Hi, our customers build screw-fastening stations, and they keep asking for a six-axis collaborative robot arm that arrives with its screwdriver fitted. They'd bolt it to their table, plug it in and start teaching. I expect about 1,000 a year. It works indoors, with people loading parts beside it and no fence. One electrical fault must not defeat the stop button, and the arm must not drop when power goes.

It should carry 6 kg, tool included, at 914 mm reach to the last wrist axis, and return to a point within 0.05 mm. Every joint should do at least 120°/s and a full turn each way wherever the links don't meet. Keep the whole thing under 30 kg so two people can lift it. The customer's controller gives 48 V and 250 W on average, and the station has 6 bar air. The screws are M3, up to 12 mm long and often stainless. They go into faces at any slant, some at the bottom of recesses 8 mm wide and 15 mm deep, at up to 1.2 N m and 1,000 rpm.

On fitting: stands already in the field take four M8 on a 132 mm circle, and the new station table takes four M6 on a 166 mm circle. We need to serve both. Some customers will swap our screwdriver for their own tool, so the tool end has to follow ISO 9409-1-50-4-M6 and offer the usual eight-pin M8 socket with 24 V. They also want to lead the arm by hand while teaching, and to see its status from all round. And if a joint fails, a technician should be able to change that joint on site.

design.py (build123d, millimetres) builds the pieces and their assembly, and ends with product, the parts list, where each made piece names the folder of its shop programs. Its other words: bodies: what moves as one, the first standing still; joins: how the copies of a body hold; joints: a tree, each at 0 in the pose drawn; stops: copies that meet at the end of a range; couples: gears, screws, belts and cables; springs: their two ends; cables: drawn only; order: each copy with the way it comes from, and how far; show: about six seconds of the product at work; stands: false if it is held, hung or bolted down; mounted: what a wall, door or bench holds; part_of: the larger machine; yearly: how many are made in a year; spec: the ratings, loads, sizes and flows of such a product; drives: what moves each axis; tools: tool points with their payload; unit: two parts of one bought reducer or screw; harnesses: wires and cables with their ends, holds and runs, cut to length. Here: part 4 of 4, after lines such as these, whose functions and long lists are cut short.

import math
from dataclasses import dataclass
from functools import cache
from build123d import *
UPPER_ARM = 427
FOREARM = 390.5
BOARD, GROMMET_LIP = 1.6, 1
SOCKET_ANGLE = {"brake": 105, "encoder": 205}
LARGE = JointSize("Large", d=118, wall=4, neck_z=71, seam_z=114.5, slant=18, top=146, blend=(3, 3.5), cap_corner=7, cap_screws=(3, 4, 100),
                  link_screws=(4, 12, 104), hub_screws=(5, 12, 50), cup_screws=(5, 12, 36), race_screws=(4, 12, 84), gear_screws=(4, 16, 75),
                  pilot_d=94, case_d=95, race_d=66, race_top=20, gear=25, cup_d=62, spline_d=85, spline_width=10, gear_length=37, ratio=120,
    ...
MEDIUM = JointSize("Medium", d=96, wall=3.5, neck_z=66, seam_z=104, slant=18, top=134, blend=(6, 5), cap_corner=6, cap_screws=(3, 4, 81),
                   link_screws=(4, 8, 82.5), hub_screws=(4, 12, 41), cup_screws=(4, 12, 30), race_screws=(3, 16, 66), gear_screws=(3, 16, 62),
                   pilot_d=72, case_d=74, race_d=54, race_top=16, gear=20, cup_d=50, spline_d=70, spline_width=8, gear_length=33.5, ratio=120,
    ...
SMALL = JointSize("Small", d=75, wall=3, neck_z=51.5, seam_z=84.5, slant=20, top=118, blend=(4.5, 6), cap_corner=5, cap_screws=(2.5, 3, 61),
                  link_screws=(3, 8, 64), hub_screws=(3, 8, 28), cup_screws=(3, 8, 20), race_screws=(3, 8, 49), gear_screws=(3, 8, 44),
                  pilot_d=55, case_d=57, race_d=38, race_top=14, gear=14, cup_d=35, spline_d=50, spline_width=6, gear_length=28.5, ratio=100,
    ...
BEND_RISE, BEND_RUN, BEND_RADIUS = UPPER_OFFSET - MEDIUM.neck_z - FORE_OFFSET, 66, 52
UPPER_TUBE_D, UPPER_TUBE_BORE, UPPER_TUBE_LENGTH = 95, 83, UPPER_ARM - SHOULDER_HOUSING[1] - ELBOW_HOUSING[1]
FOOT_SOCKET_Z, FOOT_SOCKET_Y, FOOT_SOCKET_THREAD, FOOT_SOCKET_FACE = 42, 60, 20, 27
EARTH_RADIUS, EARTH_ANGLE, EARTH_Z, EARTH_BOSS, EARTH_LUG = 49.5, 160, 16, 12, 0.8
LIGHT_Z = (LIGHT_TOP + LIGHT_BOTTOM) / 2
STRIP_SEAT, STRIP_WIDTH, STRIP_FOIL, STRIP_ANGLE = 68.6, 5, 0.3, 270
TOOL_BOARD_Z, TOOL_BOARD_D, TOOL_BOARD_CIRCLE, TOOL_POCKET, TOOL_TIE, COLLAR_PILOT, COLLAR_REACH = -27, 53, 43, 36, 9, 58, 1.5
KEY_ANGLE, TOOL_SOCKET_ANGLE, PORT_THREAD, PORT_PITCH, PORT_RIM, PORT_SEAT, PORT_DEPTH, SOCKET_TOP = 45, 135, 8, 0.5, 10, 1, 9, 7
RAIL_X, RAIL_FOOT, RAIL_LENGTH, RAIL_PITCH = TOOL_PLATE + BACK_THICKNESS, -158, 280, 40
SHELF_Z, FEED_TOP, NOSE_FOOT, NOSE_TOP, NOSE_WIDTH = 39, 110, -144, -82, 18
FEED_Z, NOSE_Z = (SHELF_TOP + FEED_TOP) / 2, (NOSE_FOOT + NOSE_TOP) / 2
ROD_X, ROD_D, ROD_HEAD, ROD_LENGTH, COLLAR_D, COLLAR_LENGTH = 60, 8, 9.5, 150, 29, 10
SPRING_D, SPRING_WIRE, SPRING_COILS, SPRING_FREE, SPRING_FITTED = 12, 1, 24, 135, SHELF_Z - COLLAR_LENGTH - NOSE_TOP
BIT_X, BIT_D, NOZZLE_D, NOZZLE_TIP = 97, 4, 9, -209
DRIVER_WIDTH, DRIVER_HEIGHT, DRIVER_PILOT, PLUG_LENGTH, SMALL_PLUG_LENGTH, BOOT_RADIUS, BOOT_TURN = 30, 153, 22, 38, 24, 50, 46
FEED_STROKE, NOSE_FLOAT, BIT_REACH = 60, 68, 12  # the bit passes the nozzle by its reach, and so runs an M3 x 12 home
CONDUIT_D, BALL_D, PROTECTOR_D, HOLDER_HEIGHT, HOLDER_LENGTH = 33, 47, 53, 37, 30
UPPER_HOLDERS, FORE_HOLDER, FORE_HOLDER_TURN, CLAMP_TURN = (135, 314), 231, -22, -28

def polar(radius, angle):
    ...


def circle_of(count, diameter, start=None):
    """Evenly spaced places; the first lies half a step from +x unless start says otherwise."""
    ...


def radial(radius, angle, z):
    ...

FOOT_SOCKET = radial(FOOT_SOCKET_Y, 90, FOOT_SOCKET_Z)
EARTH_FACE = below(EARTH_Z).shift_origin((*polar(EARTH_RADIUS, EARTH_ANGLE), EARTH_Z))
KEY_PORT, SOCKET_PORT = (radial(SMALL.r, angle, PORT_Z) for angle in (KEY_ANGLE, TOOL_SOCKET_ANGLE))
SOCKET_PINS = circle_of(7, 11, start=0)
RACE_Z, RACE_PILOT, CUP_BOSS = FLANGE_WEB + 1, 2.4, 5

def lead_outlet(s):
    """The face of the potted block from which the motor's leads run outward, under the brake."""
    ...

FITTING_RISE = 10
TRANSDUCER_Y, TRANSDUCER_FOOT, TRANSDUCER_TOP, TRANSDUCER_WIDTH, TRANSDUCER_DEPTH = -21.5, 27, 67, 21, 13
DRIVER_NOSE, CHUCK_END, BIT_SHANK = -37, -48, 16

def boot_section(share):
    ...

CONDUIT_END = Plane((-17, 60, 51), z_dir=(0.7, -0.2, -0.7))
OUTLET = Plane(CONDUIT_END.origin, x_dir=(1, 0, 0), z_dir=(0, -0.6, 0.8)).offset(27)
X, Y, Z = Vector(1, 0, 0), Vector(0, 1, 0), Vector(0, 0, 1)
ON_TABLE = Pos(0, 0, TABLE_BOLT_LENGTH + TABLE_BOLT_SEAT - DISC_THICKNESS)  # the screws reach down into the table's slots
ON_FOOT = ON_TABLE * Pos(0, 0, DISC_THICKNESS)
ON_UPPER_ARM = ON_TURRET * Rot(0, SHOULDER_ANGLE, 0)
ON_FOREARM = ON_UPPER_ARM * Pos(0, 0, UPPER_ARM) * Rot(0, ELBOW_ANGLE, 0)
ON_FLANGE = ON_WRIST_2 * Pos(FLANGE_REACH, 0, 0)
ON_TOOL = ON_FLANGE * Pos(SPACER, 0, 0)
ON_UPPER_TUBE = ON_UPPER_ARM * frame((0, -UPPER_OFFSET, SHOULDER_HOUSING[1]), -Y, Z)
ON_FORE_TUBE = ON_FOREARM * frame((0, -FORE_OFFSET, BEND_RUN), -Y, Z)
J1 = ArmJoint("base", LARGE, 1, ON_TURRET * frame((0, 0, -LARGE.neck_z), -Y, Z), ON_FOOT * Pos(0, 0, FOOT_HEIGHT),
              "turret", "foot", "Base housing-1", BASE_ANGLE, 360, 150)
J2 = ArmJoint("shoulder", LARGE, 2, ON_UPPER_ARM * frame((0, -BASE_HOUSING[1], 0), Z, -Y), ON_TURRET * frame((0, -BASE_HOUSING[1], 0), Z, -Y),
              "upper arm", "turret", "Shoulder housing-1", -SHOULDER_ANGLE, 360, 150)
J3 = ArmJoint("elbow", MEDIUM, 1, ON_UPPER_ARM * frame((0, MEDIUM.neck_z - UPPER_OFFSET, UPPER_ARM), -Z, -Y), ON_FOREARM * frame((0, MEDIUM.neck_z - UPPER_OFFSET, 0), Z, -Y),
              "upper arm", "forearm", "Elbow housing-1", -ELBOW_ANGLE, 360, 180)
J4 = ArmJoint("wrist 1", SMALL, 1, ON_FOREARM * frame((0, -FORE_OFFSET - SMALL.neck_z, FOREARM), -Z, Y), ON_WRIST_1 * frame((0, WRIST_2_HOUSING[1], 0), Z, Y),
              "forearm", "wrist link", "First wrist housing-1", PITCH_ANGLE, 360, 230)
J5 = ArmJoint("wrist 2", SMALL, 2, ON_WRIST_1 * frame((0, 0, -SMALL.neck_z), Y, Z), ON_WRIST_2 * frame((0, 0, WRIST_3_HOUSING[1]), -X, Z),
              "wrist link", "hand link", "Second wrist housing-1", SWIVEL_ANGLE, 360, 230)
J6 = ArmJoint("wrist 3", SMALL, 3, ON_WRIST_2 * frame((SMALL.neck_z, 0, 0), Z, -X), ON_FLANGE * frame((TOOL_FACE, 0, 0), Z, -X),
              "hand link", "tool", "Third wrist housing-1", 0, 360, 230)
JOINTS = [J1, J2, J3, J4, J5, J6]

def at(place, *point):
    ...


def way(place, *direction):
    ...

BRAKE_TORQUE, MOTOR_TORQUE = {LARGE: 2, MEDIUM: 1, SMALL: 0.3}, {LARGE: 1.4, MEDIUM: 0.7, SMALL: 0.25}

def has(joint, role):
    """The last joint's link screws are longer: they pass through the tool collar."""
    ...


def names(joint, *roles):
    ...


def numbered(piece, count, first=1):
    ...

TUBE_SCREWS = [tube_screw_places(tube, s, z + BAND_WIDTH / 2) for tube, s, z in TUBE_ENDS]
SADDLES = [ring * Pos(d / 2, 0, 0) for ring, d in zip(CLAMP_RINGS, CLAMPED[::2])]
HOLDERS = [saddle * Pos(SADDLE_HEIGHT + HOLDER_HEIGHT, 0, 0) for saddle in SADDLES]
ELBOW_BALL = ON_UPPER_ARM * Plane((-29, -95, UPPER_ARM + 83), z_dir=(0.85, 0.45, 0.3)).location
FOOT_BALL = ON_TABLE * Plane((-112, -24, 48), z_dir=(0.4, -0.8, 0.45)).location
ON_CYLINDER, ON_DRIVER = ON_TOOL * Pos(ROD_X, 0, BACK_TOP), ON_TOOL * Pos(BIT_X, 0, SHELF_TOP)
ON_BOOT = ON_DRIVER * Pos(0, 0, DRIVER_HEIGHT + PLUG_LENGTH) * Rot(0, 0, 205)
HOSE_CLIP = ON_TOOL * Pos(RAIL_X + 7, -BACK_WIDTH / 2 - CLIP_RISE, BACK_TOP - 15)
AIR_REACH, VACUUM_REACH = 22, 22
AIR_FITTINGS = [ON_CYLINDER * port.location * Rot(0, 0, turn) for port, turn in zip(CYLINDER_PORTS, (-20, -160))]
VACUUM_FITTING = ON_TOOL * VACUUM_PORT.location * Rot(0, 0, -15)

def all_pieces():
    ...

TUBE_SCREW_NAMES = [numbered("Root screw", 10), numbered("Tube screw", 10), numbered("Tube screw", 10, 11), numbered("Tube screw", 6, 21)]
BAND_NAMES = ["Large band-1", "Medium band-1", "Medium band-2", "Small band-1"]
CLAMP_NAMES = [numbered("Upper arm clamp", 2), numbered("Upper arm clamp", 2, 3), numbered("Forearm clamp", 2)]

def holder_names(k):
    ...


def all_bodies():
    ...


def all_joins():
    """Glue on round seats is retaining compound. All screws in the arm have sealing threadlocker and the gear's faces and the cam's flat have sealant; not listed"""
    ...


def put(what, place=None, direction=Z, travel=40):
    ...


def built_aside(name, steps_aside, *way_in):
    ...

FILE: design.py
def joint_order(j):
    """A joint is built, run in and calibrated on the bench, with its link screws captive under the housing. It goes onto its link whole, and comes off whole:
    with only the cap off, a long straight key reaches each link screw past the board and through the bulkhead."""
    first = lambda *roles: put(names(j, *roles))
    down = lambda *roles: put(names(j, *roles), j.housing, Z, j.size.top)
    up = lambda *roles: put(names(j, *roles), j.housing, -Z, j.size.top)
    from_cap, from_output = (j.housing, Z, j.size.top), (j.housing, -Z, j.size.top)
    front_bearing, rear_bearing = map(list, zip(names(j, "bearing inner ring"), names(j, "bearing outer ring")))
    retainer = [{"put": names(j, "retaining ring"), "in_place": "wound"}] if j.size.retained else []
    cooling = [down(role) for role in ("heat bridge", "bridge screw", "thermal pad") if has(j, role)]
    shaft = [first("input shaft"), put(front_bearing, *from_output), *built_aside(f"{j.name} bearing plate", [first("bearing plate"), down("shaft seal")], *from_output),
             *retainer, down("rotor"), put(rear_bearing, *from_cap), *built_aside(f"{j.name} cam", [first("wave generator"), up("tube seal")], *from_output)]
    joint = [first("outer race", "inner race"), down("O-ring"), down("gear case"), up("race screw"),
             *built_aside(f"{j.name} flange", [first("output flange"), down("joint ring")], *from_output), up("hub screw"), down("flexspline"), down("cup screw"),
             down("cable tube"), down("gear dowel"), down("circular spline"), *built_aside(f"{j.name} shaft", shaft, *from_cap),
             put(names(j, "link screw") or numbered("Tool flange screw", 8), *from_cap), put(j.housing_copy, *from_cap), down("gear screw"), down("carrier dowel"),
             down("wave spring"), *built_aside(f"{j.name} motor", [first("motor carrier"), up("stator")], *from_cap), down("carrier screw"),
             down("brake", "brake disc"), down("brake screw"), down("motor encoder ring"), down("output encoder ring"),
             *built_aside(f"{j.name} encoder", [first("encoder head"), down("tube bearing outer ring", "tube bearing inner ring")], *from_cap),
             down("board pillar"), down("cap pillar"), *cooling, down("drive board"), down("board screw")]
    return [down("dowel"), *built_aside(f"{j.name} joint", joint, *from_cap), down("grommet")]


def tube_screw_order(end):
    return [put(name, place, Z, 20) for name, place in zip(TUBE_SCREW_NAMES[end], TUBE_SCREWS[end])]


def screwdriver_order():
    go = lambda what, direction, travel=40: put(what, ON_TOOL, direction, travel)
    nose = [put("Nose block-1"), go("Nozzle-1", -Z), go(numbered("Nozzle screw", 2), -Z),
            *built_aside("bush", [put("Bit bush-1"), go("Bush O-ring-1", -Z)], ON_TOOL, Z)]
    slides = [put("Feed block-1"), go(["Shelf dowel-1", "Shelf pin-1"], -Z), go("Driver shelf-1", -Z), go(numbered("Shelf screw", 2), -Z),
              go("Rod collar-1", -Z), go(numbered("Collar screw", 2), -Z),
              go("Guide rod-1", -Z), go("Set screw-1", X), go("Nose spring-1", -Z, 160), *built_aside("nose", nose, ON_TOOL, -Z, 100)]
    slid = {name: way(ON_TOOL, 0, 0, shift) for k, shift in enumerate((-55, 55)) for name in (f"Carriage-{k + 1}", *numbered("Carriage end", 2, 2 * k + 1))}
    unit = [put("Back plate-1"), go(["Rail-1", *numbered("Carriage", 2), *numbered("Carriage end", 4)], X),
            go(numbered("Rail screw", 3, 3), X), go(numbered("Rail screw", 2) + numbered("Rail screw", 2, 6), X) | {"aside": slid},
            *built_aside("slides", slides, ON_TOOL, X, 60), go(numbered("Carriage screw", 8), X, 90), go("Vacuum fitting-1", -Y),
            go(["Driver-1", "Driver spindle-1"], Z, 80), go(numbered("Driver screw", 4), -Z), go("Bit-1", -Z, 230), go(numbered("Bush screw", 2), Z, 20),
            *built_aside("end stop", [put("End stop-1"), go(numbered("Buffer", 2), Z)], ON_TOOL, -Z, 60), go("Cylinder bracket-1", Z, 80), go(numbered("Bracket screw", 4), -X),
            go("Cylinder nut-1", -Y), go("Piston nut-1", -Y), go(["Cylinder-1", "Piston-1"], Z, 70), go(numbered("Air fitting", 2), Y)]
    return [go("Tool spacer-1", X), *built_aside("adapter", [put("Tool adapter-1"), go("Tool dowel-1", -X)], ON_TOOL, X), go(numbered("Adapter screw", 4), X),
            *built_aside("screwdriver", unit, ON_TOOL, X), go(numbered("Back plate screw", 4), X), go("Conduit end-1", Y), go(numbered("Conduit end screw", 2), Y),
            go(["Driver plug-1", "Cable boot-1"], Z), go("Transducer plug-1", Z), go("Hose clip-1", -Y)]


def assembly_order():
    collar = [put("Tool collar-1"), {"put": ["Light strip-1"], "in_place": "wound"}]
    ports = [put(name, J6.output * port.location) for port, pair in ((KEY_PORT, ("Tool pad-1", "Guiding button-1")), (SOCKET_PORT, ("Tool pad-2", "Tool socket-1"))) for name in pair]
    tool_end = [put("Tool flange-1"), put("Tool board-1", J6.output), put(numbered("Tool board screw", 3), J6.output), *ports,
                put("Light ring-1", J6.output), *built_aside("collar", collar, J6.output)]
    foot = [put("Foot-1"), put("Foot socket-1", ON_FOOT, Y), put("Earth screw-1", ON_FOOT, -Z)]
    order = [put("Adapter disc-1"), put(numbered("Table screw", 4), ON_FOOT), put(numbered("Foot dowel", 2), ON_FOOT), *built_aside("foot", foot, ON_FOOT),
             put(numbered("Foot screw", 4), ON_FOOT, Z, 110), *joint_order(J1), *joint_order(J2),
             put("Upper arm tube-1", ON_UPPER_TUBE), *tube_screw_order(0),
             *built_aside("elbow", [put("Forearm bend-1"), *joint_order(J3)], ON_UPPER_TUBE), *tube_screw_order(1),
             put("Forearm tube-1", ON_FORE_TUBE), *tube_screw_order(2),
             *built_aside("wrist", tool_end + joint_order(J6) + joint_order(J5) + joint_order(J4), ON_FORE_TUBE), *tube_screw_order(3),
             {"put": BAND_NAMES, "in_place": "threaded"}]  # the bands wait on the tubes, and are slid over the screws
    for j in JOINTS:
        order += [put(names(j, role), j.housing, Z, 60) for role in ("cap gasket", "cap", "cap screw")]
    for k, place in enumerate(SADDLES):
        saddle, holder, *screws = holder_names(k)[:4]
        order += [*built_aside(f"holder {k + 1}", [put(holder), put(saddle, place, -X), put(screws, place, -X)], place, X), {"put": CLAMP_NAMES[k], "in_place": "threaded"},
                  put(holder_names(k)[-8:-4], place, Z, 30),
                  put(holder_names(k)[-4:-2], place * Rot(0, 0, CLAMP_TURN), Y, 45), put(holder_names(k)[-2:], place * Rot(0, 0, CLAMP_TURN), -Y, 15)]
    return order + screwdriver_order() + [put("Ball protector-1", ON_FOOT), put("Ball protector-2", ON_FOOT, -X)]  # the two halves of each close round the conduit, which alone holds it


# Rated torque is the motor's through the gear, or the gear's limit for average load if that is lower; peak is the gear's repeated peak
GEAR_EFFICIENCY, GEAR_LIMITS = 0.75, {LARGE: (140, 217), MEDIUM: (64, 113), SMALL: (14, 36)}
TORQUE = {s: (min(average, round(MOTOR_TORQUE[s] * s.ratio * GEAR_EFFICIENCY)), peak) for s, (average, peak) in GEAR_LIMITS.items()}
CHAIN = ["foot", "turret", "upper arm", "forearm", "wrist link", "hand link", "tool"]


def all_joints():
    """Each axis turns 360 degrees either way; the controller keeps the links from meeting each other and the table."""
    joints = []
    for j, on, moves in zip(JOINTS, CHAIN, CHAIN[1:]):
        axis = {"type": "hinge", "at": at(j.housing, 0, 0, (RACE_Z + j.size.race_top) / 2), "axis": way(j.housing, 0, 0, 1)}
        joints += [{"name": j.name, "on": on, "moves": moves, **axis, "range": [-j.travel - j.angle, j.travel - j.angle]},
                   {"name": f"{j.name} rotor", "on": j.housing_body, "moves": f"{j.name} rotor", **axis}]
    down = way(ON_TOOL, 0, 0, -1)
    return joints + [
        {"name": "feed", "type": "slide", "on": "tool", "moves": "feed slide", "at": at(ON_TOOL, RAIL_X + 7, 0, FEED_Z), "axis": down, "range": [0, FEED_STROKE]},
        {"name": "float", "type": "slide", "on": "tool", "moves": "nose", "at": at(ON_TOOL, RAIL_X + 7, 0, NOSE_Z), "axis": down, "range": [-NOSE_FLOAT, 0]},
        {"name": "spindle", "type": "hinge", "on": "feed slide", "moves": "spindle", "at": at(ON_DRIVER, 0, 0, DRIVER_NOSE), "axis": down}]


def conduit():
    """The corrugated hose of the dress pack. The station draws its own lines through it, and narrows the joints' ranges to suit. Smooth and solid here"""
    point = lambda body, place, spot=(0, 0, 0), heading=(0, 0, 1): [body, at(place, *spot), way(place, *heading)]
    return {"d": CONDUIT_D, "finish": "black plastic", "through": [
        point("foot", ON_TABLE, (-148, 150, CONDUIT_D / 2 + 1), (0.1, -1, 0)), point("foot", FOOT_BALL),
        point("upper arm", HOLDERS[0]), point("upper arm", HOLDERS[1]), point("upper arm", ON_UPPER_ARM, (-88, -122, UPPER_ARM + 14), (0.15, 0.25, 1)),
        point("upper arm", ELBOW_BALL), point("forearm", HOLDERS[2]), point("forearm", ON_FOREARM, (-51, -3, FOREARM + 25), (0.45, -0.3, 0.9)),
        point("tool", ON_TOOL * CONDUIT_END.location, (0, 0, -12))]}


# ================================================================ wiring
# Motor supply: 48 V from the controller by the robot cable to the foot's socket, 250 W on average. The controller holds it to 20 A, and 30 A for a second, behind a slow 20 A fuse.
#   Its brake chopper stays on the arm's side of every contact and takes returned energy from 51 V; each board has DC link capacitors and a 57 V clamp diode as well.
# Trunk: eight AWG22 a pole, or one AWG12, and XT60 (30 A) as far as the elbow; a 10 A fuse there, then AWG16 and XT30 (15 A) to wrist 1;
#   a 5 A fuse at each wrist's outlet, then three AWG26 a pole, each on its own DF11 contact (2 A). Each joint's bridge lies before its board's fuse.
# Twist: the stretch along a joint's axis takes the whole 360 degrees: 130 mm or more for AWG22 (2770 degrees a metre; it bears 2990), 97 or more for AWG26 (3710; 3950).
#   The elbow's twist spreads round the wide bend into the forearm.
# Stop: two channels, each a 48 V line from its own safety output and 1 A fuse in the controller; the pendant's button opens both. Either alone takes the torque away
#   and closes the brakes, without firmware. GATE_FEED supplies the gate drivers and holds a switch in the brake's return closed; BRAKE_FEED supplies the brake coils
#   and the buffer that passes the PWM to the gate drivers. The controller drops each line in turn for 1 ms a second, and for longer before each start. Every board
#   reads back both lines and both rails behind them, so a stuck output or a chafe to 48 V or to the other line shows at once, and the sound channel stops the arm.
# Drivers: one three-phase bridge on each joint's board; rated and peak currents are 8.8 and 15 A, 5.2 and 9.3 A (both MR30, 15 A) and 2 and 3.8 A (VH, 10 A).
#   Each board steps 48 V down to 3.3 V for logic and encoders; the tool board also to 24 V, 1.5 A, for the tool socket and the light strip.
# Cables: trunk, stop lines and a twisted RS-485 pair from board to board through the hollow shafts; motor, brake and encoder leads in each joint;
#   earth from the socket to a screw in the foot; the screwdriver's lines in the conduit.
TOOL_LINES = ["ANALOG_0", "ANALOG_1", "IN_1", "IN_0", "TOOL_24V", "OUT_1", "OUT_0", "GND"]  # the usual order of a cobot's M8 tool socket
CONTROL_WIRES = (("BUS_A", "twisted pair yellow", 0.05), ("BUS_B", "twisted pair green", 0.05), ("GATE_FEED", "orange", 0.05), ("BRAKE_FEED", "violet", 0.7))
LEAD_LENGTH = {LARGE: (65, 47, 56), MEDIUM: (50, 42, 55), SMALL: (68, 41, 45)}  # motor, brake, encoder
TAIL_LENGTH = {LARGE: dict(shaft=(50, 25), neck=(55, 30)), MEDIUM: dict(shaft=(36, 24), neck=(42, 27)), SMALL: dict(shaft=(29, 37), neck=(32, 23))}  # power, control
SPLICE_HEIGHT = 7  # above the board; below: place and heading, the lengths before and behind it, and the gauge behind it
SPLICES = {(LARGE, "shaft"): ((7, 15, 30), (24, 19), 16), (LARGE, "neck"): ((22, 20, 150), (35, 20), 16), (SMALL, "neck"): ((19, 12, 150), (21, 13), 22)}


def board_end(j, ref, out=Z, after="grommet"):
    return {"board": names(j, "drive board")[0], "ref": ref, "out": way(j.housing, *out), "after": names(j, after)[0],
            "keyed": "by kind; the two control sockets have the same pin order"}


def round_the_rim(j, socket):
    """From under the drive board, up past its rim and over into one of its sockets."""
    s = j.size
    angle = {"motor": s.lead_angle, "brake": SOCKET_ANGLE["brake"], "encoder": SOCKET_ANGLE["encoder"] - 12 * (s is not LARGE)}[socket]  # between the key holes
    gap, over = s.board_d / 2 + 2.3, lambda radius, z: at(j.housing, *polar(radius, angle), z)
    if socket == "motor" and s is not SMALL:
        return [over(gap, s.brake_z + 6), over(gap, s.board_z - 3), at(j.housing, *polar(gap - 1, angle - 12), s.board_top + 2)]
    if socket == "motor":  # over the upright plug's long side, so that the three wires lie level under the cap
        x, y = s.motor_socket
        return [over(gap, s.brake_z + 4), at(j.housing, x, -gap, s.board_z), at(j.housing, x, -gap, s.board_top + 15), at(j.housing, x, (y - gap) / 2, s.board_top + 19.5)]
    top = s.board_top + {"brake": 8, "encoder": 6.5}[socket]
    return [over(gap, s.board_z), over(gap, top), over(gap - 3.5, top + 5)]


def joint_leads(j):
    s, up = j.size, way(j.housing, *Z)
    phase_wire, amps = {LARGE: ("AWG16", 8.8), MEDIUM: ("AWG18", 5.2), SMALL: ("AWG22", 2)}[s]
    across = lambda socket: way(j.housing, *polar(1, SOCKET_ANGLE[socket] + 90), 0)
    beside = lambda radius, socket, z: at(j.housing, *polar(radius, SOCKET_ANGLE[socket]), z)
    outlet = j.housing * lead_outlet(s).location
    ends = {"motor": {"on": names(j, "stator")[0], "at": at(outlet, 0, 0, 0), "out": way(outlet, *Z), "row": way(outlet, *Y), "pitch": s.lead_width / 4},
            "brake": {"on": names(j, "brake")[0], "at": beside(s.brake_d / 2 - 2, "brake", s.brake_top), "out": up, "row": across("brake"), "pitch": 1.3},
            "encoder": {"on": names(j, "encoder head")[0], "at": beside(s.head_d / 2, "encoder", s.brake_top + 4),
                        "out": way(j.housing, *polar(1, SOCKET_ANGLE["encoder"]), 0), "row": across("encoder"), "pitch": 0.8}}
    sockets = [board_end(j, ref, out, "board screw") for ref, out in (("J3", Z if s is SMALL else -X), ("J4", Z), ("J5", Z))]
    wires = {"motor": [(net, f"{phase_wire} PTFE {colour}", amps) for net, colour in zip("UVW", ("red", "yellow", "blue"))],
             "brake": [("BRAKE_FEED", "AWG26 silicone red", 0.2), ("BRAKE", "AWG26 silicone white", 0.2)],
             "encoder": [(net, f"AWG30 PTFE {colour}", 0.05) for net, colour in zip(("+3V3", "GND", "CLOCK", "DATA", "PICK_MOTOR", "PICK_JOINT"),
                                                                                   ("red", "black", "yellow", "green", "blue", "white"))]}
    return [{"name": f"{j.name} {unit} leads", "after": names(j, "board screw")[0], "ends": {unit: ends[unit] | {"by": "lead"}, "board": socket | {"fitted_in_place": unit == "motor"}},
             "runs": [[unit, length, *round_the_rim(j, unit), "board"]],
             "wires": [[net, f"{unit}.{pin}", f"board.{pin}", wire, load] for pin, (net, wire, load) in enumerate(wires[unit], 1)]}
            for unit, socket, length in zip(ends, sockets, LEAD_LENGTH[s])]


@dataclass
class Tail:
    """One end of a bus section: where its trunk stops, and what lies beyond. pins: a list each for ground, 48 V and the control wires."""
    stop: str
    ends: dict
    holds: dict
    runs: list
    pins: list
    plus: str = "+48V"
    wires: tuple = ()


def plug_pins(power, contacts, control, lines):
    """Ground is on the odd contacts of a power plug, and 48 V on the even ones."""
    return [[f"{power}.{pin}" for pin in range(first, contacts + 1, 2)] for first in (1, 2)] + [[f"{control}.{pin + 1}"] for pin in range(lines)]


def board_tail(j, side):
    """From the grommet on a drive board's shaft or neck side to its two plugs. A wrist's cable tube passes only the crimped contacts, and their housings go on behind it."""
    s, neck = j.size, side == "neck"
    narrow = s is SMALL and not neck
    grommet, power, control = (f"{j.name} {word}" for word in ("grommet", "power", "control"))
    sockets = (("J1", X), ("J6", Z)) if neck else (("J2", Z if narrow else Y), ("J7", Z))
    ends = {end: board_end(j, *socket) | {"fitted_in_place": narrow} for end, socket in zip((power, control), sockets)}
    hold = {"by": names(j, "grommet")[neck], "at": at(j.housing, s.keyhole_x * neck, 0, s.board_z + BOARD / 2), "along": way(j.housing, *Z), "after": names(j, "grommet")[0]}
    over = at(j.housing, s.keyhole_x * neck, 0, s.board_top + 4)
    runs = [{"via": [grommet, length, over, end], **({"cover": "twisted"} if end == control else {})} for end, length in zip(ends, TAIL_LENGTH[s][side])]
    return Tail(grommet, ends, {grommet: hold}, runs, plug_pins(power, 6 if narrow else 2, control, 4), "+48V" if neck or s is LARGE else "ONWARD")


def spliced_tail(j, side, amps):
    """Beyond the grommet, where nothing twists, the thin wires of each pole are welded to the two that go into the plug's solder cup."""
    tail, splice = board_tail(j, side), f"{j.name} splice"
    (x, y, heading), (thin, thick), gauge = SPLICES[j.size, side]
    grommet, _, over, power = tail.runs[0]["via"]
    tail.ends[splice] = {"by": "splice", "body": j.housing_body, "at": at(j.housing, x, y, j.size.board_top + SPLICE_HEIGHT), "along": way(j.housing, *polar(1, heading), 0)}
    tail.runs[:1] = [[grommet, thin, over, splice], [splice, thick, power]]
    tail.pins[:2] = plug_pins(splice, 2, None, 0)
    tail.wires = [[net, f"{splice}.{pin}", f"{power}.{pin}", f"AWG{gauge} PTFE {colour}", amps / 2] for pin, net, colour in ((1, "GND", "black"), (2, tail.plus, "red"))] * 2
    return tail


def foot_lead(pins):
    socket = ON_FOOT * FOOT_SOCKET.location
    return {"on": "Foot socket-1", "by": "lead", "at": at(socket, *(SOCKET_PINS[pins[0] - 1] if len(pins) == 1 else (0, 0)), -9), "out": way(socket, *-Z),
            "pins": {str(pin): at(socket, *SOCKET_PINS[pin - 1], -9) for pin in pins}}


def tool_tail():
    plug = lambda ref: {"board": "Tool board-1", "ref": ref, "out": way(J6.output, *Z)}
    tie = {"tie": "Tool board-1", "at": at(J6.output, TOOL_TIE, 0, TOOL_BOARD_Z + BOARD + 1.8), "along": way(J6.output, *X)}
    return Tail("tie", {"tool power": plug("J1"), "tool control": plug("J5")}, {"tie": tie}, [["tie", 33, "tool power"], ["tie", 25, "tool control"]],
                plug_pins("tool power", 6, "tool control", 2), "INLET")


def down_the_neck(j):
    """From the board's keyhole, past the brake and the motor, to the neck's mouth."""
    s = j.size
    beside = s.carrier_d / 2 + 4
    return [at(j.housing, beside, 0, s.brake_z + 4), at(j.housing, beside + 10, 0, s.neck_z + 2)]


def up_the_shaft(j):
    return [at(j.housing, 0, 0, z) for z in (4, j.size.brake_top)]


def bus_section(name, after, a, between, b, gauge, amps, holds=None, parallel=1):
    """Held at both ends, untwisted in the middle of its joint's range. Its thin torsion wires lie loose in a slippery sleeve."""
    plus = a.plus if a.plus == b.plus else f"{a.plus}>{b.plus}"
    wires = [(net, f"AWG{gauge} PTFE torsion {colour}", round(amps / parallel, 2), parallel) for net, colour in (("GND", "black"), (plus, "red"))]
    wires += [(net, f"AWG26 PTFE torsion {kind}", load, 1) for net, kind, load in CONTROL_WIRES]
    return {"name": name, "after": after, "ends": a.ends | b.ends, "holds": a.holds | b.holds | (holds or {}),
            "runs": [{"via": [a.stop, *between, b.stop], "cover": "sleeve"}, *a.runs, *b.runs],
            "wires": [[net, start[k % len(start)], end[k % len(end)], wire, load] for (net, wire, load, count), start, end in zip(wires, a.pins, b.pins) for k in range(count)]
            + [*a.wires, *b.wires]}


def tape(copy, tube, bore, z):
    return {"by": "tape", "on": copy, "at": at(tube, bore / 2 - 3.2, 0, z), "along": way(tube, *Z)}


def bus():
    """A section that passes a shaft is put through the joint as this is offered to its link; one that passes a tube goes through it before the tube is closed."""
    pins = range(1, 7)
    foot = Tail("socket", {"socket": foot_lead(pins)}, {}, [], [[f"socket.{pin}"] for pin in pins])
    upper_tapes = {end: tape("Upper arm tube-1", ON_UPPER_TUBE, UPPER_TUBE_BORE, z) for end, z in (("root", 55), ("middle", UPPER_TUBE_LENGTH / 2), ("tip", UPPER_TUBE_LENGTH - 60))}
    bend = [at(J3.output, 15, 0, 15 - BEND_RISE), at(ON_FORE_TUBE, 0, 0, 0)]
    shaft, neck = (lambda j: board_tail(j, "shaft")), (lambda j: board_tail(j, "neck"))
    out_of, into = (lambda j: up_the_shaft(j)[::-1]), (lambda j: down_the_neck(j)[::-1])
    return [bus_section("base bus", "@base joint", foot, [238, at(ON_FOOT, 0, 12, FOOT_SOCKET_Z + 12), *up_the_shaft(J1)], spliced_tail(J1, "shaft", 20), 22, 20, parallel=8),
            bus_section("shoulder bus", "@shoulder joint", spliced_tail(J1, "neck", 20), [214, *down_the_neck(J1), *up_the_shaft(J2)], spliced_tail(J2, "shaft", 20), 22, 20, parallel=8),
            bus_section("upper arm bus", "Upper arm tube-1", neck(J2), [144, *down_the_neck(J2), "root", 94, "middle", 89, "tip", 142, *into(J3)], neck(J3), 12, 14, upper_tapes),
            bus_section("forearm bus", "@elbow joint", shaft(J3), [562, *out_of(J3), *bend, *into(J4)], neck(J4), 16, 8),
            bus_section("first wrist bus", "@wrist 1 joint", shaft(J4), [194, *out_of(J4), *into(J5)], spliced_tail(J5, "neck", 4.5), 26, 4.5, parallel=3),
            bus_section("second wrist bus", "@wrist 2 joint", shaft(J5), [151, *out_of(J5), *into(J6)], spliced_tail(J6, "neck", 3), 26, 3, parallel=3),
            bus_section("tool bus", "Tool board screw-1", shaft(J6), [137, *out_of(J6)], tool_tail(), 26, 1, parallel=3)]


def earth_lead():
    lug = {"on": "Earth screw-1", "by": "ring M4", "at": at(ON_FOOT, *EARTH_FACE.origin), "out": [*polar(-1, EARTH_ANGLE), 0], "row": list(-Z)}
    return {"name": "earth lead", "after": "Earth screw-1", "ends": {"socket": foot_lead([7]), "lug": lug}, "runs": [["socket", 85, "lug"]],
            "wires": [["PE", "socket.7", "lug.1", "AWG12 PTFE green-yellow"]]}


def tool_leads(name, after, copy, back_face, ref, nets, gauge, amps, length, **more):
    face = J6.output * back_face.location
    colours = ("white", "brown", "green", "yellow", "grey", "pink", "blue", "red")
    return {"name": name, "after": after,
            "ends": {"unit": {"on": copy, "by": "lead", "at": at(face, 0, 0, 0), "out": way(face, *-Z),
                              "pins": {str(k): at(face, *spot, 0) for k, spot in enumerate(circle_of(len(nets), 2.5), 1)}},
                     "board": {"board": "Tool board-1", "ref": ref, "out": way(J6.output, *Z), "fitted_in_place": len(nets) > 2}},
            "runs": [{"via": ["unit", length, "board"], **more}],
            "wires": [[net, f"unit.{pin}", f"board.{pin}", f"AWG{gauge} PTFE {colour}", amps if net in ("TOOL_24V", "GND") else 0.05]
                      for pin, (net, colour) in enumerate(zip(nets, colours), 1)]}


def robot_cable():
    """Its screen ends on the shell of the plug, and so on the earthed foot."""
    socket = ON_FOOT * FOOT_SOCKET.location
    cores = [("GND", "black 4 mm2", 20), ("+48V", "red 4 mm2", 20), *CONTROL_WIRES, ("PE", "green-yellow 4 mm2", 0)]
    return {"name": "robot cable",
            "ends": {"foot": {"on": "Foot socket-1", "by": "M23 8", "at": at(socket, 0, 0, 22), "out": way(socket, *Z)},
                     "controller": {"by": "open", "at": at(ON_TABLE, -170, 290, 7), "out": list(X)}},
            "runs": [["foot", 275, at(ON_TABLE, -35, 255, 20), "controller"]],
            "cables": [{"kind": "7x0.5 screened hybrid cable: three power cores, a screened twisted pair and two stop lines", "d": 13, "from": "foot", "to": "controller",
                        "cores": [[net, str(pin), str(pin), colour, amps] for pin, (net, colour, amps) in enumerate(cores, 1)]}]}


def screwdriver_lines():
    """Each goes on through the conduit to the station's valves and screwdriver control."""
    def line(name, kind, d, start, length, points, outlet, holds=None, **more):
        end = {"by": "open", "body": "tool", "at": at(ON_TOOL * OUTLET.location, *outlet, 0), "out": way(ON_TOOL, *OUTLET.z_dir)}
        return {"name": name, "ends": {"unit": start, "conduit": end}, "holds": holds or {},
                "runs": [["unit", length, *(at(ON_TOOL, *point) if isinstance(point, tuple) else point for point in points), "conduit"]],
                "cables": [{"kind": kind, "d": d, "from": "unit", "to": "conduit", **more}]}

    def fitting(copy, place, reach):
        return {"on": copy, "by": "fitting", "at": at(place, reach, 0, FITTING_RISE), "out": way(place, *X)}

    boot = ON_BOOT * boot_section(1).location
    motor = {"on": "Driver-1", "drawn": "Cable boot-1", "by": "M12 8", "at": at(boot, 0, 0, 0), "out": way(boot, *Z)}
    transducer = {"on": "Driver-1", "drawn": "Transducer plug-1", "by": "M8 4", "at": at(ON_DRIVER, 0, TRANSDUCER_Y, TRANSDUCER_TOP + SMALL_PLUG_LENGTH), "out": way(ON_TOOL, *Z)}
    return [line("driver cable", "8x0.25 robot cable", 7, motor, 285, [(35, 8, 283), (2, 22, 230), (-12, 32, 150)], (0, 6), amps=1.7),
            line("transducer cable", "4x0.14 robot cable", 4.5, transducer, 255, [(78, -32, 175), (40, -44, 150), (0, -36, 132), (-16, 5, 115)], (-6, 0), amps=0.1),
            line("vacuum hose", "PU hose 6x4 clear", 6, fitting("Vacuum fitting-1", VACUUM_FITTING, VACUUM_REACH), 280,
                 [(110, -30, -40), (103, -38, 55), (78, -40, 112), "clip", 125, (-3, -26, 126), (-12, 12, 102)], (0, -7),
                 {"clip": {"by": "Hose clip-1", "at": at(HOSE_CLIP, 0, 0, 0), "along": way(ON_TOOL, *-X)}}),
            line("lift hose", "PU hose 4x2.5 blue", 4, fitting("Air fitting-1", AIR_FITTINGS[0], AIR_REACH), 235, [(62, 24, 222), (25, 28, 205), (2, 40, 130)], (7, 2)),
            line("feed hose", "PU hose 4x2.5 blue", 4, fitting("Air fitting-2", AIR_FITTINGS[1], AIR_REACH), 210, [(45, 18, 195), (-5, 0, 155), (-8, 10, 112)], (7, -4))]


def all_harnesses():
    return [*(leads for j in JOINTS for leads in joint_leads(j)), *bus(), earth_lead(),
            tool_leads("tool socket leads", "Tool socket-1", "Tool socket-1", SOCKET_PORT.offset(-PORT_DEPTH), "J2", TOOL_LINES, 26, 1.5, 23),
            tool_leads("button leads", "Tool socket-1", "Guiding button-1", KEY_PORT.offset(-PORT_DEPTH), "J3", ("GUIDE", "GND"), 30, 0.05, 25),
            tool_leads("light leads", "@collar", "Light strip-1", radial(STRIP_SEAT / 2, STRIP_ANGLE, LIGHT_Z), "J4", ("+24V", "RING"), 28, 0.05, 22, cover="sleeve"),
            robot_cable(), *screwdriver_lines()]


product = {
    "name": "Six-axis collaborative robot arm with screwdriver",
    "yearly": 1000,
    "pieces": all_pieces(),
    "bodies": all_bodies(),
    "joins": all_joins(),
    "joints": all_joints(),
    "couples": [{"follows": f"{j.name} rotor", "drive": j.name, "ratio": j.size.ratio * (1 if j.housing_body == moves else -1),
                 "between": names(j, "wave generator", "flexspline"), "unit": True} for j, moves in zip(JOINTS, CHAIN[1:])],
    "drives": [*({"joint": j.name, "by": names(j, "stator", "rotor"), "rated": TORQUE[j.size][0], "peak": TORQUE[j.size][1], "speed": j.speed, "brake": True} for j in JOINTS),
               {"joint": "feed", "by": ["Cylinder-1", "Piston-1"], "rated": 85, "peak": 120, "speed": 300},
               {"joint": "spindle", "by": ["Driver-1", "Driver spindle-1"], "rated": 0.5, "peak": 1.2, "speed": 6000}],
    "stops": [{"joint": "feed", "at": 0, "between": ["Piston-1", "Cylinder-1"]}, {"joint": "feed", "at": FEED_STROKE, "between": ["Piston-1", "Cylinder-1"]},
              {"joint": "float", "at": 0, "between": ["Nose block-1", "Buffer-1"]}, {"joint": "float", "at": -NOSE_FLOAT, "between": ["Nose block-1", "Guide rod-1"]}],
    "springs": [{"copy": "Nose spring-1", "from": ["nose", at(ON_TOOL, ROD_X, 0, NOSE_TOP)], "to": ["feed slide", at(ON_TOOL, ROD_X, 0, NOSE_TOP + SPRING_FITTED)]}],
    "tools": [{"on": "Tool flange-1", "at": at(ON_FLANGE, 0, 0, 0), "payload_kg": 6}],
    "cables": [conduit()],
    "harnesses": all_harnesses(),
    "order": assembly_order(),
    "show": [{"move": {"base": -40, "shoulder": -12, "elbow": 8, "wrist 1": -4, "wrist 2": 40}, "seconds": 1.2},
             {"move": {"feed": FEED_STROKE, "spindle": 1080}, "seconds": 0.8},
             {"move": {"feed": 0}, "seconds": 0.4},
             {"move": {"base": 15, "shoulder": -22, "elbow": 25, "wrist 1": -22, "wrist 2": 10, "wrist 3": 25}, "seconds": 1.4},
             {"move": {"feed": FEED_STROKE, "spindle": 2160}, "seconds": 0.8},
             {"move": {"feed": 0}, "seconds": 0.4},
             {"move": {j.name: 0 for j in JOINTS}, "seconds": 1.2}],
    "stands": False,
    "part_of": "screw-fastening station",
    "mounted": ["Adapter disc-1", *numbered("Table screw", 4)],
    "spec": {"grams": 24800, "volts": 48, "watts": 250, "mates": [["Tool flange-1", "PCD 50"], ["Foot-1", "PCD 132"]],
             "flows": [{"of": "air", "bar": 0.6, "in": at(ON_TOOL, BIT_X, 0, NOZZLE_TIP + 2), "out": at(VACUUM_FITTING, VACUUM_REACH - 2, 0, FITTING_RISE)}]},
}
